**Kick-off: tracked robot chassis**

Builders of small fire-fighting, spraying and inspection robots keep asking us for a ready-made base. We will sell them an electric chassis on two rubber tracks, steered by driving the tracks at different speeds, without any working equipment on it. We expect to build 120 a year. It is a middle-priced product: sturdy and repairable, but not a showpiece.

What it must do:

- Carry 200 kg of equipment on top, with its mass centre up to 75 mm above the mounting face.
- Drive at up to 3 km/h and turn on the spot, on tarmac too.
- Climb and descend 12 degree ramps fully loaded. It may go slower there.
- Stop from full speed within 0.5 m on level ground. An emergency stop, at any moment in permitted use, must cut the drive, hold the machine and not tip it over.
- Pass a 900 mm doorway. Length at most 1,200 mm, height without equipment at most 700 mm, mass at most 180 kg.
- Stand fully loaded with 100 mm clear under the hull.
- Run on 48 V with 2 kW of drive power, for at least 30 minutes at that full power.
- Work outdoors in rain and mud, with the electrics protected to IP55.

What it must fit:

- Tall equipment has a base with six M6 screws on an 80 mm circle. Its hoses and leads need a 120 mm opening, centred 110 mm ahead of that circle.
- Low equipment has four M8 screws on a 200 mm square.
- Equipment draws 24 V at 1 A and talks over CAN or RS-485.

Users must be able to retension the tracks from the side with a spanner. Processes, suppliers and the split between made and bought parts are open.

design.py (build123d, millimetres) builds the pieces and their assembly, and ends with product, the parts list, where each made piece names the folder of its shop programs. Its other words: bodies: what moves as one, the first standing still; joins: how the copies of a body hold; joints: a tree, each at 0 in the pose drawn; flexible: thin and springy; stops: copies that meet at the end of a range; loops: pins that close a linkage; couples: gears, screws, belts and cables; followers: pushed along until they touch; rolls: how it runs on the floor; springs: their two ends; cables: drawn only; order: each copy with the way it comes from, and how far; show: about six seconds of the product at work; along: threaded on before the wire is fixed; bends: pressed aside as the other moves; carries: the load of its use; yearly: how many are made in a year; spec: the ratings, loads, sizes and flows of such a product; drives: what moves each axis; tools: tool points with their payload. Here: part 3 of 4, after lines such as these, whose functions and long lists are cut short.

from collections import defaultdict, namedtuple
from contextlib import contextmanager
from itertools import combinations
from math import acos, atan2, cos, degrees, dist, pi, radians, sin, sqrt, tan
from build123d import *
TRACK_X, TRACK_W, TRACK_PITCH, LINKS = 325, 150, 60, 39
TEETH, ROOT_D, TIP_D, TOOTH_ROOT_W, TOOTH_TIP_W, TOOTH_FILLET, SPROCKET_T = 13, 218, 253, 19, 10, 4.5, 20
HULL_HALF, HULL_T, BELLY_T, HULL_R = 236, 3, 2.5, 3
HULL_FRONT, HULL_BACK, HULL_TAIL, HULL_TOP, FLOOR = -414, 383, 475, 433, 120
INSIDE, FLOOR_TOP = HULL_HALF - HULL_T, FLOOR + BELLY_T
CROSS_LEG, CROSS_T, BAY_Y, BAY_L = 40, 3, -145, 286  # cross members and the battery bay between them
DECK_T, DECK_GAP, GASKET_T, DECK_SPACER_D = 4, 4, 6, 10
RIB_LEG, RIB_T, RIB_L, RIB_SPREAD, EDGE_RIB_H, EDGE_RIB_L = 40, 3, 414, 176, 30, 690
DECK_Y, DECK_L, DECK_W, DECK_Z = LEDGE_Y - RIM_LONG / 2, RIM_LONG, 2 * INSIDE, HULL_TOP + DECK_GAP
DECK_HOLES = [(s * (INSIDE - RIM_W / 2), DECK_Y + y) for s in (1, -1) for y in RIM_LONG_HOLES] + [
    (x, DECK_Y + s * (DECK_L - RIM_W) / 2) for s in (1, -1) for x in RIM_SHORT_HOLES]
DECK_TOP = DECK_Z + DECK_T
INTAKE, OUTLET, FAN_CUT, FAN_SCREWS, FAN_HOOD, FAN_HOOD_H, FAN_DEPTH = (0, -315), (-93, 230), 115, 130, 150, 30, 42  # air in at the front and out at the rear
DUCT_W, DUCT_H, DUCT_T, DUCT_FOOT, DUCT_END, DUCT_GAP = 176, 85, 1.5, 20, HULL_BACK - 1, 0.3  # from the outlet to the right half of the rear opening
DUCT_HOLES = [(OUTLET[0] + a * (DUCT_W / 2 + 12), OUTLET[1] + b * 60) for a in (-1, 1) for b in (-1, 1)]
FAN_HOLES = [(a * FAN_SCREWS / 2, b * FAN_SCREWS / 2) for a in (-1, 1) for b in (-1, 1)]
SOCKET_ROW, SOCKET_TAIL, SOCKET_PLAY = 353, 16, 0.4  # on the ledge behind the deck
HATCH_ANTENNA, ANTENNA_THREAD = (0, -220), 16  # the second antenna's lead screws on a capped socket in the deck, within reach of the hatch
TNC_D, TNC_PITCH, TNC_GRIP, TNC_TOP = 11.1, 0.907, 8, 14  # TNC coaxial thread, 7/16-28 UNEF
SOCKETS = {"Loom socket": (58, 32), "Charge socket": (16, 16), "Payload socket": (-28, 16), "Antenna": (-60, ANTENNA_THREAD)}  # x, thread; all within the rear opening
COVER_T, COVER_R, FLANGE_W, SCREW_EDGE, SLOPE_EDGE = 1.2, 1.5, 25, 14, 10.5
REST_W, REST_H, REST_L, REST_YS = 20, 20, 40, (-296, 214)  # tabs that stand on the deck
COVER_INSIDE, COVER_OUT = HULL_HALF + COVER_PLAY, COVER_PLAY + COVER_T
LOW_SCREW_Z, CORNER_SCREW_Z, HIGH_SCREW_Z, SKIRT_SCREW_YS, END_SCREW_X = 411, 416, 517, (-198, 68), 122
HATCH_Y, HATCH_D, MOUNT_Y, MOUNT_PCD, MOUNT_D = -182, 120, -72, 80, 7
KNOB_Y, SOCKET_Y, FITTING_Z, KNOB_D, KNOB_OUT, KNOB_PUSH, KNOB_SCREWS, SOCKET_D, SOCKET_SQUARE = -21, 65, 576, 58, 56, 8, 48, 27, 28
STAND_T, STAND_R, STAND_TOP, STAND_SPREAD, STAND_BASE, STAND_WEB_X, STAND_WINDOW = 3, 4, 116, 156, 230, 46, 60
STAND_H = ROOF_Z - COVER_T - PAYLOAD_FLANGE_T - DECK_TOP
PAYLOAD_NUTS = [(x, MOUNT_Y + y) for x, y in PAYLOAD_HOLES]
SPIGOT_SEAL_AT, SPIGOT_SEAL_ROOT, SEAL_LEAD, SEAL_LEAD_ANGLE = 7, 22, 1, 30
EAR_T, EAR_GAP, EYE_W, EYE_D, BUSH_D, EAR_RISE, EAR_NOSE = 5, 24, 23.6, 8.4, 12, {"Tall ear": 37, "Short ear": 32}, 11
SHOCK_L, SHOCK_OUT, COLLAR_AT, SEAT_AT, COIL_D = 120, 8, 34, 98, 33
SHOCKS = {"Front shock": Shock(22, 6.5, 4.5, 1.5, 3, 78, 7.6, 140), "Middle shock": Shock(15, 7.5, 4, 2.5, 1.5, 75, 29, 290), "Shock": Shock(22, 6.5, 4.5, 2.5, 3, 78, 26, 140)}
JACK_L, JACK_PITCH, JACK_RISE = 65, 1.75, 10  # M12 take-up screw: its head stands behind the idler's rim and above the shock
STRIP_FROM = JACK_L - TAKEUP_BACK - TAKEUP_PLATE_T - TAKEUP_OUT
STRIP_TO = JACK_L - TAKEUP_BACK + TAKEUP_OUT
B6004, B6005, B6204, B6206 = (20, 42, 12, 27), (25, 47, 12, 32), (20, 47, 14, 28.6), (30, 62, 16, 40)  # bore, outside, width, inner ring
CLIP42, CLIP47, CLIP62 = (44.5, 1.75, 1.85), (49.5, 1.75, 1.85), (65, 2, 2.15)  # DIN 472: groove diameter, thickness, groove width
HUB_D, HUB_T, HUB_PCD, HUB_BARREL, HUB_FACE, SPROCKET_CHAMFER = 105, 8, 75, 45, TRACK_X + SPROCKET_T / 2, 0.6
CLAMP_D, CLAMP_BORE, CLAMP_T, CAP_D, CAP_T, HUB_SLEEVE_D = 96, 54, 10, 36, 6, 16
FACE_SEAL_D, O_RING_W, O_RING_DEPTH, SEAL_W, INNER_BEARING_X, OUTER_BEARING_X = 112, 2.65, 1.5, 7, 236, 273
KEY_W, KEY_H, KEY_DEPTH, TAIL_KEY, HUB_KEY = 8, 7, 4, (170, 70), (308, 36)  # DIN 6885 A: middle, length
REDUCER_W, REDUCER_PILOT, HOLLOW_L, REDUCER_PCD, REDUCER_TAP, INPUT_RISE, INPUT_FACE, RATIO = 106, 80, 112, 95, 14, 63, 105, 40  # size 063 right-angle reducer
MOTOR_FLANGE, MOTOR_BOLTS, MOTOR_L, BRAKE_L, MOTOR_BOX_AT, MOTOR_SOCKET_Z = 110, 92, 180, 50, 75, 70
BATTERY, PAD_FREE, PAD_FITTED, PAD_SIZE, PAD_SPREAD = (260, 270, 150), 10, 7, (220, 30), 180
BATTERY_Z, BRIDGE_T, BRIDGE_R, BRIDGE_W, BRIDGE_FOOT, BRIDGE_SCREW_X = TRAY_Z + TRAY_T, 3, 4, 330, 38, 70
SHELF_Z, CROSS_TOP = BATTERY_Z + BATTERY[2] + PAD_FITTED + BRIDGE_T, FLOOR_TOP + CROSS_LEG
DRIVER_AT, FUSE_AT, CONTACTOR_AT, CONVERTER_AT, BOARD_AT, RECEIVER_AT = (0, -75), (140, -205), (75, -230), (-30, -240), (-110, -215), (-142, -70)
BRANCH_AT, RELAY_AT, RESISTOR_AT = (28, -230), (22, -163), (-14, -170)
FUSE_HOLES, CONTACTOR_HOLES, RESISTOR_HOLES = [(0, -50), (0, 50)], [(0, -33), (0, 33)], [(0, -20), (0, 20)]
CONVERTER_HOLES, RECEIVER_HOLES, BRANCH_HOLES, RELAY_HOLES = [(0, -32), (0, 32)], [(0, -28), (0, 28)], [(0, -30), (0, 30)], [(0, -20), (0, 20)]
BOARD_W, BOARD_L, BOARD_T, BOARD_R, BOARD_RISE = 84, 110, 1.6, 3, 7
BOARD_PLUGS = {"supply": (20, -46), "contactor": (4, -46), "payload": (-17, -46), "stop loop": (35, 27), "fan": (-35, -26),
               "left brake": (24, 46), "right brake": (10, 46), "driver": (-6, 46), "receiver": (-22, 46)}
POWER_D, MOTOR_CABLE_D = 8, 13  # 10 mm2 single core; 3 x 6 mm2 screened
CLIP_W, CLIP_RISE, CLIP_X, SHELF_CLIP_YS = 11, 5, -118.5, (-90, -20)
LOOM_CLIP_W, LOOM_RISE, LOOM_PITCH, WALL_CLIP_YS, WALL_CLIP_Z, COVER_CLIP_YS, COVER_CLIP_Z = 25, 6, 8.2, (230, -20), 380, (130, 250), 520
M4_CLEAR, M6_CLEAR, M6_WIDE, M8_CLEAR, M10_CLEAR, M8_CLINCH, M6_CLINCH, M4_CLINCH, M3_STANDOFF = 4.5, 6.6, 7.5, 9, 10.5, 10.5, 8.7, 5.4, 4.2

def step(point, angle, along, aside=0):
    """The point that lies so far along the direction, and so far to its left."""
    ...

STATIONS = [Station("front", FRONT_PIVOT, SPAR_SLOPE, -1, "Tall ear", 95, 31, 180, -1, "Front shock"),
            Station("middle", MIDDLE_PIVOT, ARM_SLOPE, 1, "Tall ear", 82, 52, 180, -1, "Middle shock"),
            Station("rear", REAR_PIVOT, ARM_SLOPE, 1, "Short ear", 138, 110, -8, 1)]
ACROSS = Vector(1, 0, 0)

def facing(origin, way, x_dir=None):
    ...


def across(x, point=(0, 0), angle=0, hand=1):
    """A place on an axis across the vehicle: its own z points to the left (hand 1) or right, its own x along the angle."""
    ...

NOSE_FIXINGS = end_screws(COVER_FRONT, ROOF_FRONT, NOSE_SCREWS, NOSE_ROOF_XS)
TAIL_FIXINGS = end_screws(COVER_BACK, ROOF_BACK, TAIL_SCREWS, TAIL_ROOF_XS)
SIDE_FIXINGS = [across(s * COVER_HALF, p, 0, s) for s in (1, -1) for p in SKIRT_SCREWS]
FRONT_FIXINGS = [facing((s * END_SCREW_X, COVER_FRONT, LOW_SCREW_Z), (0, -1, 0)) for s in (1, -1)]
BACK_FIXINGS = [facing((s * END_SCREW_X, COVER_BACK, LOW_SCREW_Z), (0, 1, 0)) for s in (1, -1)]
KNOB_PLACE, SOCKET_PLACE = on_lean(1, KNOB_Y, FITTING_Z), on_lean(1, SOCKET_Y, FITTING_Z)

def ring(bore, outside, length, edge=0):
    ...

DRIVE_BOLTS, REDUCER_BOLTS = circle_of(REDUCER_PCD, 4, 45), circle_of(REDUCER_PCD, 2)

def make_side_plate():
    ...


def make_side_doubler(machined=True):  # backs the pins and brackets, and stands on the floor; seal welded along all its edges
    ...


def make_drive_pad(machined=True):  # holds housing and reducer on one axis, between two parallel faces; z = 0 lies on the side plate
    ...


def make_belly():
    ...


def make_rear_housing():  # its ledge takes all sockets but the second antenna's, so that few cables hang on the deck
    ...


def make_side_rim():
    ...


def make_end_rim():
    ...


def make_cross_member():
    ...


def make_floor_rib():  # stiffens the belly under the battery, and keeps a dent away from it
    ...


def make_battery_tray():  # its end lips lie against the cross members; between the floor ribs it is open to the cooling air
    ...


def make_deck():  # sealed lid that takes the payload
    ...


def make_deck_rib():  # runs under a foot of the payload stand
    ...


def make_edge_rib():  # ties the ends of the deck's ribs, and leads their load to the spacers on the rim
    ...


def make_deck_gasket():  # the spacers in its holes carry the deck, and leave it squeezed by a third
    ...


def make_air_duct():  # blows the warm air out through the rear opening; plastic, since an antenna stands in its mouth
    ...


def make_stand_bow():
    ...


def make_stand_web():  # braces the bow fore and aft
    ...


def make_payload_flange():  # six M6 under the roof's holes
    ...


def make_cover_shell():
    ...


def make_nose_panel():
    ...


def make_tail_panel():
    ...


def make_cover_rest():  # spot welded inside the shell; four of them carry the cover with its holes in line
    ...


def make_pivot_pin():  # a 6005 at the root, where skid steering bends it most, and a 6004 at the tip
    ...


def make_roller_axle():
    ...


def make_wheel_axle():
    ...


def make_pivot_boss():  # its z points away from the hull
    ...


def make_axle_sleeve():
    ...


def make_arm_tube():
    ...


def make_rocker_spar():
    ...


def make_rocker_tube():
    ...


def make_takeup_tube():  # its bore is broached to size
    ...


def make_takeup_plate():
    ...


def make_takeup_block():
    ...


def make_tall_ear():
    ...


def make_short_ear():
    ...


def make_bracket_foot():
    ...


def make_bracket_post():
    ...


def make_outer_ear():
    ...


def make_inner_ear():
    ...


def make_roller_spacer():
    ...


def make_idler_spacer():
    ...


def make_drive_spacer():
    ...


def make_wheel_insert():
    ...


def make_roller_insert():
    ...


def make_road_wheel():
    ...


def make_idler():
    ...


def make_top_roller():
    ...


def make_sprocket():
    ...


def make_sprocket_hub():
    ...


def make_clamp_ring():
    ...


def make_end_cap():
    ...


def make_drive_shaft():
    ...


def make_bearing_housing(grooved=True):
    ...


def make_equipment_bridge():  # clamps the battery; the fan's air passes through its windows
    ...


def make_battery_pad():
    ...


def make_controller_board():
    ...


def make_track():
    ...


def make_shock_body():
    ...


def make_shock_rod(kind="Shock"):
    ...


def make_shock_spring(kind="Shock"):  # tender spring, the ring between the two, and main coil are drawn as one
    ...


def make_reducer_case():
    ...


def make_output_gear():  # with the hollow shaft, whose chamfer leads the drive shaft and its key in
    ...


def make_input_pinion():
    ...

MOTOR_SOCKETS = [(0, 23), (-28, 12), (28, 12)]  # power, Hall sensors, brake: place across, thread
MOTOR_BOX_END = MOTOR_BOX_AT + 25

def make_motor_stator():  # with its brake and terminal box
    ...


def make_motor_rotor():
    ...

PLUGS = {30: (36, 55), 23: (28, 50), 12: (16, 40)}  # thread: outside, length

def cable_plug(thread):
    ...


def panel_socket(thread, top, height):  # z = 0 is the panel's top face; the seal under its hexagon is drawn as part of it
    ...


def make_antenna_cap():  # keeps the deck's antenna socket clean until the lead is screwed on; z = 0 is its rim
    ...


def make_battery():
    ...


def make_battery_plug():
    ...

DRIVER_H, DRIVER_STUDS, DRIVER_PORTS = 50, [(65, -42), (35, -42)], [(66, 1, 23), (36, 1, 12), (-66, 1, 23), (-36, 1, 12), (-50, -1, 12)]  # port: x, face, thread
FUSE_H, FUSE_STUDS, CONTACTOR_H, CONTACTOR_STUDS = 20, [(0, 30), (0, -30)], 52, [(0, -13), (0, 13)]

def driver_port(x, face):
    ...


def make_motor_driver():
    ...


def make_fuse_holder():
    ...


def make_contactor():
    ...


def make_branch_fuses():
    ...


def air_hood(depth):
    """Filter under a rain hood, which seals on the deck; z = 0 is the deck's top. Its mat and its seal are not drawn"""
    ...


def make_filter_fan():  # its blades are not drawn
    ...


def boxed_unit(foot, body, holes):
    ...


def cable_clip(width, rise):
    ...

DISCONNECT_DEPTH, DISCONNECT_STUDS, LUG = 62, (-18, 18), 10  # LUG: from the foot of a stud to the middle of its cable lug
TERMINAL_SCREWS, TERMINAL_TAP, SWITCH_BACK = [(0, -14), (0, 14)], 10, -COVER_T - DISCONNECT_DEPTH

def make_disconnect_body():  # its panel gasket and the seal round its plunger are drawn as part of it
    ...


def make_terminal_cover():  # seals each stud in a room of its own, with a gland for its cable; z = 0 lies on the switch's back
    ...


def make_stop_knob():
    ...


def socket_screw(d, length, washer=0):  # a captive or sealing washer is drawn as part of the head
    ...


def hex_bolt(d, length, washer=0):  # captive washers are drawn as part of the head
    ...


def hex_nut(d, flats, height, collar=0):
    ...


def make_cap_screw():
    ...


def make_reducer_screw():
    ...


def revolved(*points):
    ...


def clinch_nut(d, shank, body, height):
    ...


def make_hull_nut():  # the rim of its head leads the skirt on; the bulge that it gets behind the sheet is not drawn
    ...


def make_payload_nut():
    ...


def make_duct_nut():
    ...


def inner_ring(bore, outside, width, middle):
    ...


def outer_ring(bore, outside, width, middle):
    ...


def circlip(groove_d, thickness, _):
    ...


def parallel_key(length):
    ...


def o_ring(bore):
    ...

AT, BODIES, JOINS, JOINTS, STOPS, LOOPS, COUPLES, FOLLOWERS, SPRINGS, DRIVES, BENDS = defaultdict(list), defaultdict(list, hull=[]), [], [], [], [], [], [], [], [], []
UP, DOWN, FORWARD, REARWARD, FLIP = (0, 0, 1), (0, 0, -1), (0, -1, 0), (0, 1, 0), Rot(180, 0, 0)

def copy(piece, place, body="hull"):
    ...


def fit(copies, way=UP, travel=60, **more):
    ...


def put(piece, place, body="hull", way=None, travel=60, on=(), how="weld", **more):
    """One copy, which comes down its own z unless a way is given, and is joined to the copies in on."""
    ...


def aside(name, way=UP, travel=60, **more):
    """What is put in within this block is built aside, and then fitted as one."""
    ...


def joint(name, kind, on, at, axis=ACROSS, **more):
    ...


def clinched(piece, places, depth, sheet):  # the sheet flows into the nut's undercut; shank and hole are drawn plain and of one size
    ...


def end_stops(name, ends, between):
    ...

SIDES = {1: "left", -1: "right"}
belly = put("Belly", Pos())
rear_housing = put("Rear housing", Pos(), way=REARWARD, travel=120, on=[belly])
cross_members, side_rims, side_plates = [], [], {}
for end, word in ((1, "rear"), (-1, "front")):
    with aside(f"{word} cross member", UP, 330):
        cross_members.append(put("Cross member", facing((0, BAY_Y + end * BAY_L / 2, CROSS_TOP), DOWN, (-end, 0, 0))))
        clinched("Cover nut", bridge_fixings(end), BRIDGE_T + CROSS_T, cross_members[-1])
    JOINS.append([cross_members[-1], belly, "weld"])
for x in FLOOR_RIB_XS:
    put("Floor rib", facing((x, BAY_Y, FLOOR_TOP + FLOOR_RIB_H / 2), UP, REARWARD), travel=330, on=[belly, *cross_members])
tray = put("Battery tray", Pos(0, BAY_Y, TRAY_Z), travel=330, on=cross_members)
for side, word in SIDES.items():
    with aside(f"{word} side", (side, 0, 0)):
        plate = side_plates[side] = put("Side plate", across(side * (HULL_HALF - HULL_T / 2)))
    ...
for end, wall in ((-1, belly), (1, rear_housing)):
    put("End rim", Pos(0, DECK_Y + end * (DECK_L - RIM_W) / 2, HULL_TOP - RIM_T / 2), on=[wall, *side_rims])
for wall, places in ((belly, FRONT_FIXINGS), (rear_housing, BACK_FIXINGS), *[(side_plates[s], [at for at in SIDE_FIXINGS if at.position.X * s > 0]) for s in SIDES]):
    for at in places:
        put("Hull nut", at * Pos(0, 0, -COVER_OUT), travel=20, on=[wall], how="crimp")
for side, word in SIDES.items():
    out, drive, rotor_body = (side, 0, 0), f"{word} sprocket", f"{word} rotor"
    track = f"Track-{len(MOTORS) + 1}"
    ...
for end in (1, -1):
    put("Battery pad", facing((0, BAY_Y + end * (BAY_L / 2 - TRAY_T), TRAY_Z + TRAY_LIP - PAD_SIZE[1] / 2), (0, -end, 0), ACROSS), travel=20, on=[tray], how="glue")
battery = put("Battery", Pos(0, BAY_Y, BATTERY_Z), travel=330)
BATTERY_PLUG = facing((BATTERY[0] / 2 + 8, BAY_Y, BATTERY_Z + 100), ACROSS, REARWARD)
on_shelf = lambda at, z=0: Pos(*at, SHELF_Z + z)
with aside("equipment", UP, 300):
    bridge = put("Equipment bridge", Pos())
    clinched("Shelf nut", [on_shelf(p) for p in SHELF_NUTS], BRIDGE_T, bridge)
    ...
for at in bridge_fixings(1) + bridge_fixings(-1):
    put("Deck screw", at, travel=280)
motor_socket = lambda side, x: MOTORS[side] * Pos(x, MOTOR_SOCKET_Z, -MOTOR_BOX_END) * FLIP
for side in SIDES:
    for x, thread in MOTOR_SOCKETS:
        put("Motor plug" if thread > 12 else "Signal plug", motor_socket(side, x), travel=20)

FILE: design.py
for x, face, thread in DRIVER_PORTS:
    put("Motor plug" if thread > 12 else "Signal plug", on_shelf(DRIVER_AT) * driver_port(x, face), travel=14)
for y in SHELF_CLIP_YS:
    put("Cable clip", on_shelf((CLIP_X, y)), travel=160, on=[bridge], how="glue")
for side in SIDES:
    for y in WALL_CLIP_YS:
        put("Loom clip", facing((side * INSIDE, y, WALL_CLIP_Z), (-side, 0, 0), UP), travel=40, on=[side_plates[side]], how="glue")
on_ledge = lambda piece, z=0: Pos(SOCKETS[piece][0], SOCKET_ROW, HULL_TOP + z)
for piece in SOCKETS:
    put(piece, on_ledge(piece))
    put("Loom nut" if piece == "Loom socket" else "Socket nut", on_ledge(piece, -BELLY_T) * FLIP, path=[[0, 0, -16], [0, -90, 0], [0, 0, 60]])
put("Battery plug", BATTERY_PLUG, path=[[32, 0, 0], [0, 0, 260]], on=[battery], how="press")  # its sprung contacts latch it, and a hand pulls it out

# Deck, stand and cover. The cover's loom is plugged in last, through the rear opening; pulling that plug cuts the battery off.
on_deck = lambda at, z=0: Pos(*at, DECK_TOP + z)
with aside("deck", UP, 80):
    deck = put("Deck", Pos(0, 0, DECK_Z))
    ribs = [put("Deck rib", facing((0, MOUNT_Y + end * RIB_SPREAD / 2, DECK_Z), DOWN, (end, 0, 0)), on=[deck]) for end in (1, -1)]
    for side in SIDES:
        put("Edge rib", facing((side * (RIB_L + RIB_T) / 2, DECK_Y, DECK_Z - EDGE_RIB_H / 2), DOWN, REARWARD), on=[deck, *ribs])
    clinched("Payload nut", [on_deck(p) for p in PAYLOAD_NUTS], DECK_T, deck)
    clinched("Duct nut", [on_deck(p) for p in DUCT_HOLES], DECK_T, deck)
    put("Deck gasket", Pos(0, 0, DECK_Z - GASKET_T), way=DOWN, on=[deck], how="glue")
    for p in DECK_HOLES:
        put("Deck spacer", Pos(*p, HULL_TOP), way=DOWN, travel=10)
    for piece, (x, y) in (("Filter fan", INTAKE), ("Outlet filter", OUTLET)):
        put(piece, on_deck((x, y)))
        for dx, dy in FAN_HOLES:
            put("Shelf screw", on_deck((x + dx, y + dy), -DECK_T) * FLIP)
    put("Antenna socket", on_deck(HATCH_ANTENNA))
    put("Socket nut", on_deck(HATCH_ANTENNA, -DECK_T) * FLIP)
for p in DECK_HOLES:
    put("Deck screw", on_deck(p))
put("Air duct", Pos(), travel=100)
for p in DUCT_HOLES:
    put("Duct screw", on_deck(p, DUCT_T), travel=100)
put("Antenna cap", on_deck(HATCH_ANTENNA, TNC_TOP - TNC_GRIP), travel=20)
with aside("stand"):
    bow = put("Stand bow", on_deck((0, MOUNT_Y)))
    for side in SIDES:
        put("Stand web", across(side * STAND_WEB_X, (MOUNT_Y, DECK_TOP)), way=DOWN, travel=STAND_H + 10, on=[bow])
    payload_flange = put("Payload flange", on_deck((0, MOUNT_Y), STAND_H), on=[bow])
for p in PAYLOAD_NUTS:
    put("Stand screw", on_deck(p, STAND_T))
with aside("cover", UP, 230):
    shell = put("Cover shell", Pos())
    for side in SIDES:
        for y in REST_YS:
            put("Cover rest", facing((side * COVER_INSIDE, y, DECK_TOP), UP, (side, 0, 0)), way=(-side, 0, 0), on=[shell])
    with aside("disconnect", -Plane(KNOB_PLACE).z_dir, 30):
        switch = [put("Disconnect body", KNOB_PLACE), copy("Stop knob", KNOB_PLACE, "stop knob")]
        put("Terminal cover", KNOB_PLACE * Pos(0, 0, SWITCH_BACK), way=-Plane(KNOB_PLACE).z_dir)
        for p in TERMINAL_SCREWS:
            put("Shelf screw", KNOB_PLACE * Pos(*p, SWITCH_BACK - 4) * FLIP)
    for s in (1, -1):
        put("Disconnect screw", KNOB_PLACE * Pos(s * KNOB_SCREWS / 2, 0))
    fit(switch[1:], Plane(KNOB_PLACE).z_dir, 40)
    for y in COVER_CLIP_YS:
        put("Loom clip", facing((COVER_INSIDE, y, COVER_CLIP_Z), -ACROSS, UP), travel=40, on=[shell], how="glue")
    for piece, places, way in (("Nose panel", NOSE_FIXINGS, FORWARD), ("Tail panel", TAIL_FIXINGS, REARWARD)):
        with aside(piece.lower(), way, 300):
            clinched("Cover nut", places, 2 * COVER_T, put(piece, Pos()))
        for at in places:
            put("Cover screw", at)
for at in SIDE_FIXINGS + FRONT_FIXINGS + BACK_FIXINGS:
    put("Cover screw" if round(at.position.Z) == CORNER_SCREW_Z else "Skirt bolt", at)
put("Loom plug", on_ledge("Loom socket", 4), path=[[0, 0, 16], [0, 90, 0]])
joint("stop knob", "slide", "hull", KNOB_PLACE.position, -Plane(KNOB_PLACE).z_dir, range=[0, KNOB_PUSH], holds_by=switch)
end_stops("stop knob", (0, KNOB_PUSH), switch)


# ---------------------------------------------------------------- Cables
def cable(d, colour, *corners):
    """A cable that runs straight from corner to corner, with bends of over three diameters' radius."""
    points = [Vector(p) for p in corners]
    ways = [(b - a).normalized() for a, b in zip(points, points[1:])]
    through = [(points[0], ways[0])]
    for p, u, v in zip(points[1:], ways, ways[1:]):
        back = 3.2 * d * tan(radians(u.get_angle(v) / 2))
        through += [(p - u * back, u), (p + v * back, v)]
    return {"d": d, "finish": f"{colour} rubber", "through": [["hull", list(p), list(u)] for p, u in [*through, (points[-1], ways[-1])]]}


def spot(unit, offset, z):
    return Vector(unit[0] + offset[0], unit[1] + offset[1], SHELF_Z + z)


def lead(end, *moves):
    """A terminal, and the corners that follow from it."""
    return [end + sum((Vector(m) for m in moves[:k]), Vector()) for k in range(len(moves) + 1)]


def into(end, *moves):
    return lead(end, *moves)[::-1]


battery_plus, battery_minus = ((BATTERY_PLUG * Pos(s * 10, 0, 34)).position for s in (-1, 1))
charge_port = Vector(BATTERY[0] / 2 + 12, BAY_Y + 70, BATTERY_Z + 100)
fuse_in, fuse_out = (spot(FUSE_AT, (x + 3, y), FUSE_H + LUG) for x, y in FUSE_STUDS)
contactor_in, contactor_out = (spot(CONTACTOR_AT, p, CONTACTOR_H + LUG) for p in CONTACTOR_STUDS)
branch_in, branch_out = (spot(BRANCH_AT, p, CONTACTOR_H + LUG) for p in CONTACTOR_STUDS)
driver_minus, driver_plus = (spot(DRIVER_AT, p, DRIVER_H + LUG) for p in DRIVER_STUDS)
plug_end = lambda place, thread: (place * Pos(0, 0, PLUGS[thread][1])).position
left_power, left_hall, right_power, right_hall, driver_can = (plug_end(on_shelf(DRIVER_AT) * driver_port(x, face), thread) for x, face, thread in DRIVER_PORTS)
along_shelf = lambda way: lead(spot((CLIP_X, SHELF_CLIP_YS[0]), (2.7 * way, -30), CLIP_RISE), (0, 136 + 8 * way, 0))
header = {name: spot(BOARD_AT, p, BOARD_RISE + BOARD_T + 7) for name, p in BOARD_PLUGS.items()}
motor_lead = lambda side, k: into(plug_end(motor_socket(side, MOTOR_SOCKETS[k][0]), MOTOR_SOCKETS[k][1]), (0, -22 if k else -32, 0))
loom_end = plug_end(on_ledge("Loom socket", 4), 30)


def along_wall(side, level, socket, pin, to_y):
    """From a pin under the ledge, through the clips on the side plate."""
    start, x, z = on_ledge(socket, -SOCKET_TAIL).position + pin, side * (INSIDE - LOOM_RISE), WALL_CLIP_Z + level * LOOM_PITCH
    return [start, (start.X, start.Y, z), (x, WALL_CLIP_YS[0] + 50, z), (x, to_y, z)]


def along_cover(level, pin):
    """Through the clips in the cover, and down into the loom's plug."""
    end, x, z = loom_end + pin, COVER_INSIDE - LOOM_RISE, COVER_CLIP_Z + level * LOOM_PITCH
    return [(x, COVER_CLIP_YS[0] - 30, z), (x, COVER_CLIP_YS[1] + 30, z), (end.X, end.Y, z), end]


def from_switch(x, y, depth, *moves):
    return [(KNOB_PLACE * Pos(p)).position for p in lead(Vector(x, y, -COVER_T - depth), *moves)]


FEED_PIN, RETURN_PIN, PILOT_PINS, MIDDLE_PIN = Vector(-1, -1, 0), Vector(7, 5, 0), Vector(-7, -5, 0), Vector()

CABLES = [
    cable(POWER_D, "red", *lead(battery_plus, (34, 0, 0)), *into(fuse_in, (62, 0, 0))),
    cable(POWER_D, "red", *along_wall(1, 0, "Loom socket", FEED_PIN, -160), *into(fuse_out, (57, 0, 0))),
    cable(POWER_D, "red", *from_switch(DISCONNECT_STUDS[0], -4, DISCONNECT_DEPTH + LUG, (0, -72, 0)), *along_cover(0, FEED_PIN)),
    cable(POWER_D, "red", *from_switch(DISCONNECT_STUDS[1], -4, DISCONNECT_DEPTH + LUG, (0, -58, 0)), *along_cover(1, RETURN_PIN)),
    cable(POWER_D, "red", *along_wall(1, 1, "Loom socket", RETURN_PIN, -200), *into(contactor_in + (3, 0, 0), (52, 0, 0))),
    cable(4, "yellow", *from_switch(33, 0, 20, (24, 0, 0), (10, -58, 0)), *along_cover(-1, PILOT_PINS)),
    cable(4, "yellow", *along_wall(-1, 1, "Loom socket", PILOT_PINS, -150), *into(header["stop loop"], (0, 0, 60))),
    cable(POWER_D, "red", *lead(contactor_out + (0, 3, 0), (0, 34, 0)), *into(driver_plus - (0, 3, 0), (0, -35, 0))),
    cable(POWER_D, "black", *lead(battery_minus, (34, 0, 0)), *into(driver_minus + (3, 0, 0), (138, 0, 0))),
    *[cable(POWER_D, "red", stud - (3, 0, 0), branch + (3, 0, 0)) for stud, branch in ((contactor_in, branch_in), (contactor_out, branch_out))],
    cable(3, "red", spot(BRANCH_AT, (-12, -16), 12), spot(CONVERTER_AT, (28, -6), 12)),
    cable(2.5, "red", *lead(spot(BRANCH_AT, (-12, -13), 42), (-9, 0, 0), (0, 40, 0)), *into(spot(RESISTOR_AT, (8, -8), 10), (9, 0, 0))),
    cable(2.5, "red", spot(RESISTOR_AT, (8, 8), 10), spot(RELAY_AT, (-13, 1), 10)),
    cable(2.5, "red", spot(RELAY_AT, (6, -14), 22), spot(BRANCH_AT, (0, 23), 22)),
    cable(3, "black", *lead(driver_minus - (0, 3, 0), (0, -25, 0), (0, 0, -20), (-100, -36, 0)), *into(spot(CONVERTER_AT, (-10, 26), 18), (0, 14, 0))),
    cable(3, "grey", *lead(header["contactor"] + (3, 0, 0), (0, 0, 62)), *into(spot(RELAY_AT, (-6, -6), 28), (0, 0, 48))),
    cable(3, "grey", *lead(header["fan"], (0, 0, 64), (10, -100, 0)), *into(Vector(INTAKE[0] - FAN_CUT / 2, INTAKE[1], DECK_TOP - FAN_DEPTH + 8), (-30, 0, 0))),
    cable(3, "black", *lead(Vector(*HATCH_ANTENNA, DECK_TOP - SOCKET_TAIL), (0, 0, -36), (-120, 100, 0)), *into(spot(RECEIVER_AT, (0, 0), 16), (0, 0, 60))),
    cable(4, "grey", *lead(spot(CONVERTER_AT, (-28, -2), 20), (-14, 0, 0), (0, 0, 36)), *into(header["supply"], (0, 0, 44))),
    cable(4, "grey", *lead(header["contactor"] - (3, 0, 0), (0, 0, 26), (20, -24, 0)), *into(spot(CONTACTOR_AT, step((0, 0), -120, 23), 42), (*step((0, 0), -120, 40), 0))),
    cable(6, "grey", *along_wall(-1, 0, "Payload socket", MIDDLE_PIN, -200), *into(header["payload"], (0, 0, 52))),
    cable(4, "purple", *lead(header["driver"], (0, 0, 20), (16, -26, 0)), *into(driver_can, (0, -22, 0))),
    cable(3, "grey", *lead(header["receiver"], (0, 0, 24), (-18, 44, 0)), *into(spot(RECEIVER_AT, (-8, -22), 12), (0, -22, 0))),
    cable(3, "black", *along_wall(-1, -1, "Antenna", MIDDLE_PIN, 60), *into(spot(RECEIVER_AT, (-8, 22), 12), (0, 22, 0), (0, 0, 50))),
    cable(5, "grey", *lead(header["left brake"], (0, 0, 30), (-28, 22, 0)), *along_shelf(1), spot((105, 24), (0, 0), CLIP_RISE), spot((125, 40), (0, 0), 72), *motor_lead(1, 2)),
    cable(5, "grey", *lead(header["right brake"], (0, 0, 20), (-21, 22, 0)), *along_shelf(-1), spot((-195, 45), (0, 0), 45), *motor_lead(-1, 2)),
    cable(MOTOR_CABLE_D, "orange", *lead(left_power, (0, 32, 0)), *motor_lead(1, 0)),
    cable(MOTOR_CABLE_D, "orange", *lead(right_power, (0, 32, 0)), *motor_lead(-1, 0)),
    cable(6, "grey", *lead(left_hall, (0, 22, 0), (0, 10, 58), (161, 10, 0)), *motor_lead(1, 1)),
    cable(6, "grey", *lead(right_hall, (0, 66, 0)), *motor_lead(-1, 1)),
    cable(7, "black", *along_wall(1, -1, "Charge socket", MIDDLE_PIN, -50), *into(charge_port, (48, 0, 0))),
]


def drive_to(left, right, bump=None, seconds=0.8):
    arms = {f"{word} {st.name} arm": round(0.7 * st.rise(st.stroke)) * (st.name == bump) for word in SIDES.values() for st in STATIONS}
    roll = (left + right) / 2 / 360 * TEETH * TRACK_PITCH
    return {"move": {"left sprocket": left, "right sprocket": right, "roll": roll, **arms}, "seconds": seconds, "steady": True}


SHOW = [drive_to(90, 90), drive_to(180, 180, "front"), drive_to(270, 270, "middle"), drive_to(360, 360, "rear"), drive_to(450, 450),
        drive_to(630, 270), drive_to(270, -90, seconds=1.2), {"move": {"stop knob": KNOB_PUSH}, "seconds": 0.4}]


def copies(piece, shape):
    return [place * shape for place in AT[piece]]


def made(folder, material, finish):
    return {"folder": folder, "material": material, "finish": finish}


def thread(male, d, start, end, pitch=None):
    return {"male": male, "d": d, "pitch": pitch or {5: 0.8, 6: 1, 8: 1.25}[d], "from": list(start), "to": list(end)}


def socket_thread(d):
    return thread(True, d, (0, 0, 0), (0, 0, -SOCKET_TAIL), 1.5)


def hood_threads():
    return [thread(False, 4, (*p, 0), (*p, 8), 0.7) for p in FAN_HOLES]


def locked(size):
    """A screw of the running gear. Its patch locks it, and seals the thread where that leads into the hull."""
    return {"bought": f"{size} black zinc with locking and sealing patch", "finish": "blackened steel"}


FRONT_SHOCK, MIDDLE_SHOCK, SHOCK = (f"coil-over shock absorber {SHOCK_L + SHOCK_OUT} mm, stroke {SHOCK_OUT + s.stroke}, progressive tender and main spring {s.soft} to {s.firm} N/mm, free length {s.free}"
                                    for s in SHOCKS.values())
REDUCER = "helical-hypoid gear reducer size 063, 40:1, 180 N m, 92 % efficient, hollow bore 25, 110 motor flange"
MOTOR = "brushless motor 48 V 1000 W 3000 rpm, 110 flange, with Hall sensors, thermistor and spring brake of 4 N m, coil 24 V 20 W"
DISCONNECT = "sealed emergency stop battery disconnect switch 125 A, IP67, latching mushroom, with auxiliary break contact, panel gasket and glanded terminal cover"

if __name__ == "__main__":
    assembly = Compound(children=[
        *copies("Side plate", make_side_plate()),  # Side plate
        *copies("Side doubler", make_side_doubler()),  # Side doubler
        *copies("Drive pad", make_drive_pad()),  # Drive pad
        *copies("Belly", make_belly()),  # Belly
        *copies("Rear housing", make_rear_housing()),  # Rear housing
        *copies("Side rim", make_side_rim()),  # Side rim
        *copies("End rim", make_end_rim()),  # End rim
        *copies("Cross member", make_cross_member()),  # Cross member
        *copies("Floor rib", make_floor_rib()),  # Floor rib
        *copies("Battery tray", make_battery_tray()),  # Battery tray
        *copies("Deck", make_deck()),  # Deck
        *copies("Deck rib", make_deck_rib()),  # Deck rib
        *copies("Edge rib", make_edge_rib()),  # Edge rib
        *copies("Deck gasket", make_deck_gasket()),  # Deck gasket
        *copies("Air duct", make_air_duct()),  # Air duct
        *copies("Stand bow", make_stand_bow()),  # Stand bow
        *copies("Stand web", make_stand_web()),  # Stand web
        *copies("Payload flange", make_payload_flange()),  # Payload flange
        *copies("Cover shell", make_cover_shell()),  # Cover shell
        *copies("Nose panel", make_nose_panel()),  # Nose panel
        *copies("Tail panel", make_tail_panel()),  # Tail panel
        *copies("Cover rest", make_cover_rest()),  # Cover rest
        *copies("Pivot pin", make_pivot_pin()),  # Pivot pin
        *copies("Roller axle", make_roller_axle()),  # Roller axle
        *copies("Wheel axle", make_wheel_axle()),  # Wheel axle
        *copies("Pivot boss", make_pivot_boss()),  # Pivot boss
        *copies("Axle sleeve", make_axle_sleeve()),  # Axle sleeve
        *copies("Arm tube", make_arm_tube()),  # Arm tube
        *copies("Rocker spar", make_rocker_spar()),  # Rocker spar
        *copies("Rocker tube", make_rocker_tube()),  # Rocker tube
        *copies("Take-up tube", make_takeup_tube()),  # Take-up tube
        *copies("Take-up plate", make_takeup_plate()),  # Take-up plate
        *copies("Take-up block", make_takeup_block()),  # Take-up block
        *copies("Tall ear", make_tall_ear()),  # Tall ear
        *copies("Short ear", make_short_ear()),  # Short ear
        *copies("Bracket foot", make_bracket_foot()),  # Bracket foot
        *copies("Bracket post", make_bracket_post()),  # Bracket post
        *copies("Outer ear", make_outer_ear()),  # Outer ear
        *copies("Inner ear", make_inner_ear()),  # Inner ear
        *copies("Roller spacer", make_roller_spacer()),  # Roller spacer
        *copies("Idler spacer", make_idler_spacer()),  # Idler spacer
        *copies("Drive spacer", make_drive_spacer()),  # Drive spacer
        *copies("Road wheel", make_road_wheel()),  # Road wheel
        *copies("Idler", make_idler()),  # Idler
        *copies("Top roller", make_top_roller()),  # Top roller
        *copies("Wheel insert", make_wheel_insert()),  # Wheel insert
        *copies("Roller insert", make_roller_insert()),  # Roller insert
        *copies("Sprocket", make_sprocket()),  # Sprocket
        *copies("Sprocket hub", make_sprocket_hub()),  # Sprocket hub
        *copies("Clamp ring", make_clamp_ring()),  # Clamp ring
        *copies("End cap", make_end_cap()),  # End cap
        *copies("Drive shaft", make_drive_shaft()),  # Drive shaft
        *copies("Bearing housing", make_bearing_housing()),  # Bearing housing
        *copies("Equipment bridge", make_equipment_bridge()),  # Equipment bridge
        *copies("Battery pad", make_battery_pad()),  # Battery pad
        *copies("Controller board", make_controller_board()),  # Controller board
        *copies("Track", make_track()),  # Track
        *copies("Shock body", make_shock_body()),  # Shock body
        *copies("Shock rod", make_shock_rod()),  # Shock rod
        *copies("Shock spring", make_shock_spring()),  # Shock spring
        *copies("Shock bush", ring(8.1, BUSH_D, EAR_GAP)),  # Shock bush
        *copies("Front shock body", make_shock_body()),  # Front shock body
        *copies("Front shock rod", make_shock_rod("Front shock")),  # Front shock rod
        *copies("Front shock spring", make_shock_spring("Front shock")),  # Front shock spring
        *copies("Front shock bush", ring(8.1, BUSH_D, EAR_GAP)),  # Front shock bush
        *copies("Middle shock body", make_shock_body()),  # Middle shock body
        *copies("Middle shock rod", make_shock_rod("Middle shock")),  # Middle shock rod
        *copies("Middle shock spring", make_shock_spring("Middle shock")),  # Middle shock spring
        *copies("Middle shock bush", ring(8.1, BUSH_D, EAR_GAP)),  # Middle shock bush
        *copies("Reducer case", make_reducer_case()),  # Reducer case
        *copies("Output gear", make_output_gear()),  # Output gear
        *copies("Input pinion", make_input_pinion()),  # Input pinion
        *copies("Motor stator", make_motor_stator()),  # Motor stator
        *copies("Motor rotor", make_motor_rotor()),  # Motor rotor
        *copies("Motor plug", cable_plug(23)),  # Motor plug
        *copies("Signal plug", cable_plug(12)),  # Signal plug
        *copies("Battery", make_battery()),  # Battery
        *copies("Battery plug", make_battery_plug()),  # Battery plug
        *copies("Motor driver", make_motor_driver()),  # Motor driver
        *copies("Fuse holder", make_fuse_holder()),  # Fuse holder
        *copies("Contactor", make_contactor()),  # Contactor
        *copies("Precharge resistor", boxed_unit((16, 50), (16, 28, 15), RESISTOR_HOLES)),  # Precharge resistor
        *copies("Precharge relay", boxed_unit((26, 50), (26, 28, 28), RELAY_HOLES)),  # Precharge relay
        *copies("Branch fuses", make_branch_fuses()),  # Branch fuses
        *copies("Filter fan", make_filter_fan()),  # Filter fan
        *copies("Outlet filter", air_hood(2 * DECK_T)),  # Outlet filter
        *copies("Converter", boxed_unit((56, 74), (56, 52, 30), CONVERTER_HOLES)),  # Converter
        *copies("Receiver", boxed_unit((30, 66), (30, 44, 16), RECEIVER_HOLES)),  # Receiver
        *copies("Cable clip", cable_clip(CLIP_W, CLIP_RISE)),  # Cable clip
        *copies("Loom clip", cable_clip(LOOM_CLIP_W, LOOM_RISE)),  # Loom clip
        *copies("Loom socket", panel_socket(32, 30, 16)),  # Loom socket
        *copies("Loom plug", cable_plug(30)),  # Loom plug
        *copies("Charge socket", panel_socket(16, 20, 22)),  # Charge socket
        *copies("Payload socket", panel_socket(16, 16, 18)),  # Payload socket
        *copies("Antenna", panel_socket(ANTENNA_THREAD, 13, 80)),  # Antenna
        *copies("Antenna socket", panel_socket(ANTENNA_THREAD, TNC_D, TNC_TOP)),  # Antenna socket
        *copies("Antenna cap", make_antenna_cap()),  # Antenna cap
        *copies("Loom nut", hex_nut(32, 38, 5)),  # Loom nut
        *copies("Socket nut", hex_nut(16, 20, 4)),  # Socket nut
        *copies("Disconnect body", make_disconnect_body()),  # Disconnect body
        *copies("Terminal cover", make_terminal_cover()),  # Terminal cover
        *copies("Stop knob", make_stop_knob()),  # Stop knob
        *copies("Wheel bearing outer ring", outer_ring(*B6204)),  # Wheel bearing outer ring
        *copies("Wheel bearing inner ring", inner_ring(*B6204)),  # Wheel bearing inner ring
        *copies("Pivot bearing outer ring", outer_ring(*B6004)),  # Pivot bearing outer ring
        *copies("Pivot bearing inner ring", inner_ring(*B6004)),  # Pivot bearing inner ring
        *copies("Root bearing outer ring", outer_ring(*B6005)),  # Root bearing outer ring
        *copies("Root bearing inner ring", inner_ring(*B6005)),  # Root bearing inner ring
        *copies("Drive bearing outer ring", outer_ring(*B6206)),  # Drive bearing outer ring
        *copies("Drive bearing inner ring", inner_ring(*B6206)),  # Drive bearing inner ring
        *copies("Wheel circlip", circlip(*CLIP47)),  # Wheel circlip
        *copies("Pivot circlip", circlip(*CLIP42)),  # Pivot circlip
        *copies("Drive circlip", circlip(*CLIP62)),  # Drive circlip

        *copies("Lip seal", revolved((HUB_BARREL, 0), (HUB_BARREL + 3, 0), (HUB_BARREL + 5, 4), (58, 4), (58, 0), (B6206[1], 0), (B6206[1], SEAL_W), (HUB_BARREL + 2, SEAL_W), (HUB_BARREL, 2))),  # Lip seal
        *copies("Housing O-ring", o_ring(FACE_SEAL_D)),  # Housing O-ring
        *copies("Pin O-ring", o_ring(SPIGOT_SEAL_ROOT)),  # Pin O-ring
        *copies("Reducer key", parallel_key(TAIL_KEY[1])),  # Reducer key
        *copies("Hub key", parallel_key(HUB_KEY[1])),  # Hub key
        *copies("Wheel washer", ring(11, 34, 3)),  # Wheel washer
        *copies("Pivot washer", ring(10.5, 28, 4)),  # Pivot washer
        *copies("End bolt", hex_bolt(10, 20)),  # End bolt
        *copies("Hub bolt", hex_bolt(10, 30)),  # Hub bolt
        *copies("Hub sleeve", ring(M10_CLEAR, HUB_SLEEVE_D + 0.06, SPROCKET_T - HUB_T, 0.3)),  # Hub sleeve
        *copies("Bracket bolt", hex_bolt(8, 20)),  # Bracket bolt
        *copies("Take-up screw", hex_bolt(12, JACK_L)),  # Take-up screw
        *copies("Flange screw", socket_screw(8, 20)),  # Flange screw
        *copies("Reducer screw", make_reducer_screw()),  # Reducer screw
        *copies("Stand screw", socket_screw(8, 20, 1.6)),  # Stand screw
        *copies("Housing screw", socket_screw(8, 40, 2)),  # Housing screw
        *copies("Cap screw", make_cap_screw()),  # Cap screw
        *copies("Eye bolt", socket_screw(8, 45, 1.6)),  # Eye bolt
        *copies("Eye nut", hex_nut(8, 13, 5.5, 2.5)),  # Eye nut
        *copies("Cover screw", socket_screw(6, 16, 2.5)),  # Cover screw
        *copies("Skirt bolt", hex_bolt(6, 16, 2.5)),  # Skirt bolt
        *copies("Duct screw", socket_screw(4, 12, 0.8)),  # Duct screw
        *copies("Deck screw", socket_screw(6, 16, 2)),  # Deck screw
        *copies("Disconnect screw", socket_screw(5, 10)),  # Disconnect screw
        *copies("Shelf screw", socket_screw(4, 10)),  # Shelf screw
        *copies("Board screw", socket_screw(3, 8)),  # Board screw
        *copies("Cover nut", clinch_nut(6, M6_CLINCH, 11, 4)),  # Cover nut
        *copies("Hull nut", make_hull_nut()),  # Hull nut
        *copies("Deck spacer", ring(M6_CLEAR, DECK_SPACER_D, DECK_GAP)),  # Deck spacer
        *copies("Shelf nut", clinch_nut(4, M4_CLINCH, 7.9, 2)),  # Shelf nut
        *copies("Board standoff", ring(3, M3_STANDOFF, BRIDGE_T + BOARD_RISE)),  # Board standoff
        *copies("Payload nut", make_payload_nut()),  # Payload nut
        *copies("Duct nut", make_duct_nut()),  # Duct nut
    ])

product = {
    "name": "Tracked robot chassis",
    "yearly": 120,
    "pieces": {
        "Side plate": made("side_plate", "structural steel S355", "black paint"),
        "Side doubler": made("side_doubler", "structural steel S355", "black paint"),
        "Drive pad": made("drive_pad", "structural steel S355", "black paint"),
        "Belly": made("belly", "mild steel S235", "black paint"),
        "Rear housing": made("rear_housing", "mild steel S235", "black paint"),
        "Side rim": made("side_rim", "mild steel S235", "black paint"),
        "End rim": made("end_rim", "mild steel S235", "black paint"),
        "Cross member": made("cross_member", "mild steel S235", "black paint"),
        "Floor rib": made("floor_rib", "mild steel S235", "black paint"),
        "Battery tray": made("battery_tray", "mild steel S235", "black paint"),
        "Deck": made("deck", "aluminium 5052-H32", "black paint"),
        "Deck rib": made("deck_rib", "aluminium 6063-T6", "black paint"),
        "Edge rib": made("edge_rib", "aluminium 6063-T6", "black paint"),
        "Deck gasket": made("deck_gasket", "foam", "black foam"),
        "Air duct": made("air_duct", "ABS", "black plastic"),
        "Stand bow": made("stand_bow", "aluminium 5052-H32", "black paint"),
        "Stand web": made("stand_web", "aluminium 5052-H32", "black paint"),
        "Payload flange": made("payload_flange", "aluminium 5052-H32", "black paint"),
        "Cover shell": made("cover_shell", "steel DC01", "#d8222e paint"),
        "Nose panel": made("nose_panel", "steel DC01", "#d8222e paint"),
        "Tail panel": made("tail_panel", "steel DC01", "#d8222e paint"),
        "Cover rest": made("cover_rest", "steel DC01", "#d8222e paint"),
        "Pivot pin": made("pivot_pin", "steel C45", "blackened steel"),
        "Roller axle": made("roller_axle", "steel C45", "blackened steel"),
        "Wheel axle": made("wheel_axle", "steel C45", "blackened steel"),
        "Pivot boss": made("pivot_boss", "structural steel S355", "black paint"),
        "Axle sleeve": made("axle_sleeve", "structural steel S355", "black paint"),
        "Arm tube": made("arm_tube", "structural steel S355", "black paint"),
        "Rocker spar": made("rocker_spar", "structural steel S355", "black paint"),
        "Rocker tube": made("rocker_tube", "structural steel S355", "black paint"),
        "Take-up tube": made("takeup_tube", "structural steel S355", "black paint"),
        "Take-up plate": made("takeup_plate", "structural steel S355", "black paint"),
        "Take-up block": made("takeup_block", "aluminium 7075-T6", "anodised aluminium"),
        "Tall ear": made("tall_ear", "structural steel S355", "black paint"),
        "Short ear": made("short_ear", "structural steel S355", "black paint"),
        "Bracket foot": made("bracket_foot", "structural steel S355", "black paint"),
        "Bracket post": made("bracket_post", "structural steel S355", "black paint"),
        "Outer ear": made("outer_ear", "structural steel S355", "black paint"),
        "Inner ear": made("inner_ear", "structural steel S355", "black paint"),
        "Roller spacer": made("roller_spacer", "mild steel S235", "zinc steel"),
        "Idler spacer": made("idler_spacer", "mild steel S235", "zinc steel"),
        "Drive spacer": made("drive_spacer", "mild steel S235", "zinc steel"),
        "Road wheel": made("road_wheel", "PA6", "#2b2c2f plastic"),
        "Idler": made("idler", "PA6", "#2b2c2f plastic"),
        "Top roller": made("top_roller", "PA6", "#2b2c2f plastic"),
        "Wheel insert": made("wheel_insert", "aluminium 6061-T6", "black anodised aluminium"),
        "Roller insert": made("roller_insert", "aluminium 6061-T6", "black anodised aluminium"),
        "Sprocket": made("sprocket", "PA6", "#2b2c2f plastic"),
        "Sprocket hub": made("sprocket_hub", "steel C45", "blackened steel"),
        "Clamp ring": made("clamp_ring", "mild steel S235", "blackened steel"),
        "End cap": made("end_cap", "mild steel S235", "blackened steel"),
        "Drive shaft": made("drive_shaft", "alloy steel 42CrMo4", "blackened steel"),
        "Bearing housing": made("bearing_housing", "aluminium 6061-T6", "black paint"),
        "Equipment bridge": made("equipment_bridge", "aluminium 5052-H32", "aluminium"),
        "Battery pad": made("battery_pad", "foam", "black foam"),
        "Controller board": made("controller_board", "FR4", "green"),
        "Track": {"bought": "rubber track 150 x 60 x 39, natural rubber with aramid cords", "material": "rubber NR", "finish": "#38393c rubber", "grams": 9500},
        "Shock body": {"bought": SHOCK, "material": "aluminium 6061-T6", "finish": "chrome", "grams": 130},
        "Shock rod": {"bought": SHOCK, "finish": "chrome", "grams": 110},
        "Shock spring": {"bought": SHOCK, "material": "spring steel", "finish": "black paint", "grams": 163},
        "Shock bush": {"bought": SHOCK, "finish": "zinc steel", "grams": 12},
        "Front shock body": {"bought": FRONT_SHOCK, "material": "aluminium 6061-T6", "finish": "chrome", "grams": 130},
        "Front shock rod": {"bought": FRONT_SHOCK, "finish": "chrome", "grams": 110},
        "Front shock spring": {"bought": FRONT_SHOCK, "material": "spring steel", "finish": "black paint", "grams": 149},
        "Front shock bush": {"bought": FRONT_SHOCK, "finish": "zinc steel", "grams": 12},
        "Middle shock body": {"bought": MIDDLE_SHOCK, "material": "aluminium 6061-T6", "finish": "chrome", "grams": 130},
        "Middle shock rod": {"bought": MIDDLE_SHOCK, "finish": "chrome", "grams": 115},
        "Middle shock spring": {"bought": MIDDLE_SHOCK, "material": "spring steel", "finish": "black paint", "grams": 183},
        "Middle shock bush": {"bought": MIDDLE_SHOCK, "finish": "zinc steel", "grams": 12},
        "Reducer case": {"bought": REDUCER, "material": "aluminium A380", "finish": "#3a6ea5 paint", "grams": 3600, "threads": [thread(False, 8, (*p, s * REDUCER_W / 2), (*p, s * (REDUCER_W / 2 - REDUCER_TAP))) for p in DRIVE_BOLTS + REDUCER_BOLTS for s in (1, -1)]
                             + [thread(False, 8, (-INPUT_FACE, INPUT_RISE + a * MOTOR_BOLTS / 2, b * MOTOR_BOLTS / 2), (12 - INPUT_FACE, INPUT_RISE + a * MOTOR_BOLTS / 2, b * MOTOR_BOLTS / 2))
                                for a in (1, -1) for b in (1, -1)]},
        "Output gear": {"bought": REDUCER, "material": "case-hardening steel 16MnCr5", "finish": "steel", "grams": 1900},
        "Input pinion": {"bought": REDUCER, "material": "case-hardening steel 16MnCr5", "finish": "steel", "grams": 700},
        "Motor stator": {"bought": MOTOR, "material": "aluminium 6063-T6", "finish": "black paint", "grams": 4300, "threads": [thread(True, d, (x, MOTOR_SOCKET_Z, -MOTOR_BOX_END), (x, MOTOR_SOCKET_Z, -MOTOR_BOX_END - 12), 1) for x, d in MOTOR_SOCKETS]},
        "Motor rotor": {"bought": MOTOR, "finish": "steel", "grams": 1500},
        "Motor plug": {"bought": "keyed M23 power plug, 3 poles, 30 A, 60 A peak", "finish": "nickel", "grams": 70, "threads": [thread(False, 23, (0, 0, 0), (0, 0, 12), 1)]},
        "Signal plug": {"bought": "keyed M12 plug, 8 poles, 2 A", "material": "PA6", "finish": "black plastic", "grams": 15, "threads": [thread(False, 12, (0, 0, 0), (0, 0, 12), 1)]},
        "Battery": {"bought": "lithium battery pack 48 V 35 Ah, 100 A peak, with protection board, thermistor, fused charge port and sunk handle", "finish": "#2456a6 plastic", "grams": 11500},
        "Battery plug": {"bought": "keyed battery plug, 2 poles, 120 A", "material": "PC", "finish": "grey plastic", "grams": 60},
        "Motor driver": {"bought": "two-channel brushless motor driver 48 V, 2 x 30 A, peak limit set to 2 x 45 A, thermistor inputs, CAN", "material": "aluminium 6063-T6", "finish": "aluminium", "grams": 1400,
                         "threads": [thread(True, d, (x, face * 58, 30), (x, face * 70, 30), 1) for x, face, d in DRIVER_PORTS]},
        "Fuse holder": {"bought": "ANL fuse holder with 80 A 80 V fuse", "material": "PA6-GF30 V0", "finish": "black plastic", "grams": 110},
        "Contactor": {"bought": "sealed DC contactor 100 A, coil 24 V 4 W", "material": "PA6-GF30 V0", "finish": "black plastic", "grams": 200},
        "Precharge resistor": {"bought": "aluminium-housed precharge resistor 22 ohm 25 W", "material": "aluminium 6063-T6", "finish": "gold", "grams": 18},
        "Precharge relay": {"bought": "flanged DC relay 80 V 10 A, coil 24 V 1 W", "material": "PA6-GF30 V0", "finish": "black plastic", "grams": 30},
        "Branch fuses": {"bought": "two-way blade fuse holder with M6 studs and two 5 A 80 V fuses", "material": "PA6-GF30 V0", "finish": "black plastic", "grams": 60},
        "Filter fan": {"bought": "roof filter fan 24 V 6 W, 70 m3/h through both filters, IP55, with rain hood and seal", "material": "PC-ABS V0", "finish": "black plastic", "grams": 380, "threads": hood_threads()},
        "Outlet filter": {"bought": "roof outlet filter IP55, with rain hood and seal", "material": "PC-ABS V0", "finish": "black plastic", "grams": 170, "threads": hood_threads()},
        "Converter": {"bought": "DC-DC converter 48 V to 24 V 5 A, with fused input", "material": "aluminium A380", "finish": "aluminium", "grams": 200},
        "Receiver": {"bought": "diversity radio control receiver 2.4 GHz 5 V, two antenna sockets, SBUS", "material": "ABS", "finish": "black plastic", "grams": 20},
        "Cable clip": {"bought": "self-adhesive cable clip for 11 x 7", "material": "PA6", "finish": "black plastic", "grams": 1},
        "Loom clip": {"bought": "self-adhesive cable clip for 25 x 9", "material": "PA6", "finish": "black plastic", "grams": 2},
        "Loom socket": {"bought": "sealed panel socket, 2 poles of 100 A and 2 pilot poles, M32", "material": "PA6-GF30 V0", "finish": "orange plastic", "grams": 70,
                        "threads": [socket_thread(32), thread(True, 30, (0, 0, 4), (0, 0, 16), 1.5)]},
        "Loom plug": {"bought": "sealed keyed plug, 2 poles of 100 A and 2 pilot poles", "material": "PA6-GF30 V0", "finish": "orange plastic", "grams": 80, "threads": [thread(False, 30, (0, 0, 0), (0, 0, 12), 1.5)]},
        "Charge socket": {"bought": "sealed charging socket with cap, 2 poles, 15 A, M16", "material": "PA6-GF30 V0", "finish": "black plastic", "grams": 20, "threads": [socket_thread(16)]},
        "Payload socket": {"bought": "sealed 8-pole M12 panel socket with cap, M16", "finish": "nickel", "grams": 25, "threads": [socket_thread(16)]},
        "Antenna": {"bought": "sealed bulkhead antenna 2.4 GHz, M16", "material": "ABS", "finish": "black plastic", "grams": 25, "threads": [socket_thread(16)]},
        "Antenna socket": {"bought": "sealed TNC bulkhead socket, M16", "finish": "nickel", "grams": 25,
                           "threads": [socket_thread(ANTENNA_THREAD), thread(True, TNC_D, (0, 0, TNC_TOP - TNC_GRIP), (0, 0, TNC_TOP), TNC_PITCH)]},
        "Antenna cap": {"bought": "sealed TNC cap", "finish": "nickel", "grams": 10, "threads": [thread(False, TNC_D, (0, 0, 0), (0, 0, TNC_GRIP), TNC_PITCH)]},
        "Loom nut": {"bought": "gland locknut M32 x 1.5", "material": "PA6", "finish": "black plastic", "grams": 4, "threads": [thread(False, 32, (0, 0, 0), (0, 0, 5), 1.5)]},
        "Socket nut": {"bought": "gland locknut M16 x 1.5", "material": "PA6", "finish": "black plastic", "grams": 1, "threads": [thread(False, 16, (0, 0, 0), (0, 0, 4), 1.5)]},
        "Disconnect body": {"bought": DISCONNECT, "material": "PA6-GF30 V0", "finish": "black plastic", "grams": 330, "threads": [thread(False, 5, (s * KNOB_SCREWS / 2, 0, -COVER_T), (s * KNOB_SCREWS / 2, 0, -COVER_T - 12)) for s in (1, -1)]
                            + [thread(False, 4, (*p, SWITCH_BACK), (*p, SWITCH_BACK + TERMINAL_TAP), 0.7) for p in TERMINAL_SCREWS]},
        "Terminal cover": {"bought": DISCONNECT, "material": "PA6-GF30 V0", "finish": "black plastic", "grams": 30},
        "Stop knob": {"bought": DISCONNECT, "material": "PA6", "finish": "#e8323a plastic", "grams": 60},
        # The 6204 and 6004 are 2RS, sealed on both sides; balls and seals are drawn as part of the outer ring
        "Wheel bearing outer ring": {"bought": "BEARING 6204", "finish": "blackened steel", "grams": 72},
        "Wheel bearing inner ring": {"bought": "BEARING 6204", "grams": 34},
        "Pivot bearing outer ring": {"bought": "BEARING 6004", "grams": 45},
        "Pivot bearing inner ring": {"bought": "BEARING 6004", "grams": 24},
        "Root bearing outer ring": {"bought": "ball bearing 6005-2RS 25 x 47 x 12", "finish": "steel", "grams": 52},
        "Root bearing inner ring": {"bought": "ball bearing 6005-2RS 25 x 47 x 12", "finish": "steel", "grams": 28},
        "Drive bearing outer ring": {"bought": "ball bearing 6206-2RS 30 x 62 x 16", "finish": "steel", "grams": 135},
        "Drive bearing inner ring": {"bought": "ball bearing 6206-2RS 30 x 62 x 16", "finish": "steel", "grams": 65},
        "Wheel circlip": {"bought": "circlip DIN 472 47 x 1.75", "material": "spring steel", "finish": "zinc steel", "flexible": True, "grams": 7},
        "Pivot circlip": {"bought": "circlip DIN 472 42 x 1.75", "material": "spring steel", "finish": "blackened steel", "flexible": True, "grams": 6},
        "Drive circlip": {"bought": "circlip DIN 472 62 x 2", "material": "spring steel", "finish": "blackened steel", "flexible": True, "grams": 11},
        "Lip seal": {"bought": "radial shaft seal DIN 3760 45 x 62 x 7", "material": "rubber NBR", "finish": "black rubber", "grams": 18},
        "Housing O-ring": {"bought": "ORING 112x2", "material": "rubber NBR"},
        "Pin O-ring": {"bought": "ORING 22x2", "material": "rubber NBR"},
        "Reducer key": {"bought": "parallel key DIN 6885 A 8 x 7 x 70", "material": "steel C45", "finish": "steel", "grams": 30},
        "Hub key": {"bought": "parallel key DIN 6885 A 8 x 7 x 36", "material": "steel C45", "finish": "steel", "grams": 15},
        "Wheel washer": {"bought": "large washer DIN 440 M10, 11 x 34 x 3", "finish": "zinc steel", "grams": 19},
        "Pivot washer": {"bought": "heavy washer DIN 6340 M10, 10.5 x 28 x 4", "finish": "zinc steel", "grams": 16},
        "End bolt": locked("ISO4017 M10x20"),
        "Hub bolt": locked("ISO4017 M10x30"),
        "Hub sleeve": {"bought": "knurled steel compression limiter for M10, 16 x 10.5 x 12", "finish": "zinc steel", "grams": 11},
        "Bracket bolt": locked("ISO4017 M8x20"),
        "Take-up screw": {"bought": f"ISO4017 M12x{JACK_L} black zinc with nylon locking strip from {STRIP_FROM} to {STRIP_TO} under the head", "finish": "blackened steel"},
        "Flange screw": locked("ISO4762 M8x20"),
        "Reducer screw": {"bought": "low head socket cap screw DIN 7984 M8 x 16 with locking patch", "finish": "blackened steel", "grams": 10, "threads": [thread(True, 8, (0, 0, 0), (0, 0, -16))]},
        "Stand screw": {"bought": "stainless socket cap screw M8 x 20 with captive washer and locking patch", "material": "stainless steel 304", "finish": "stainless steel", "grams": 15, "threads": [thread(True, 8, (0, 0, 0), (0, 0, -18.4))]},
        "Cap screw": locked("ISO10642 M8x25"),
        "Housing screw": {"bought": "black zinc socket cap screw M8 x 40 with bonded sealing washer and locking patch", "finish": "blackened steel", "grams": 23, "threads": [thread(True, 8, (0, 0, -10), (0, 0, -38))]},
        "Eye bolt": {"bought": "stainless socket cap screw M8 x 45 with captive washer", "material": "stainless steel 304", "finish": "stainless steel", "grams": 25, "threads": [thread(True, 8, (0, 0, -15.4), (0, 0, -43.4))]},
        "Eye nut": {"bought": "stainless nylon-insert lock nut DIN 985 M8", "material": "stainless steel 304", "finish": "stainless steel", "grams": 5, "threads": [thread(False, 8, (0, 0, 0), (0, 0, 8))]},
        "Cover screw": {"bought": "stainless socket cap screw M6 x 16 with captive spring and plain washers", "material": "stainless steel 304", "finish": "stainless steel", "grams": 7, "threads": [thread(True, 6, (0, 0, 0), (0, 0, -13.5))]},
        "Skirt bolt": {"bought": "stainless hexagon bolt M6 x 16 with captive spring and plain washers", "material": "stainless steel 304", "finish": "stainless steel", "grams": 7, "threads": [thread(True, 6, (0, 0, 0), (0, 0, -13.5))]},
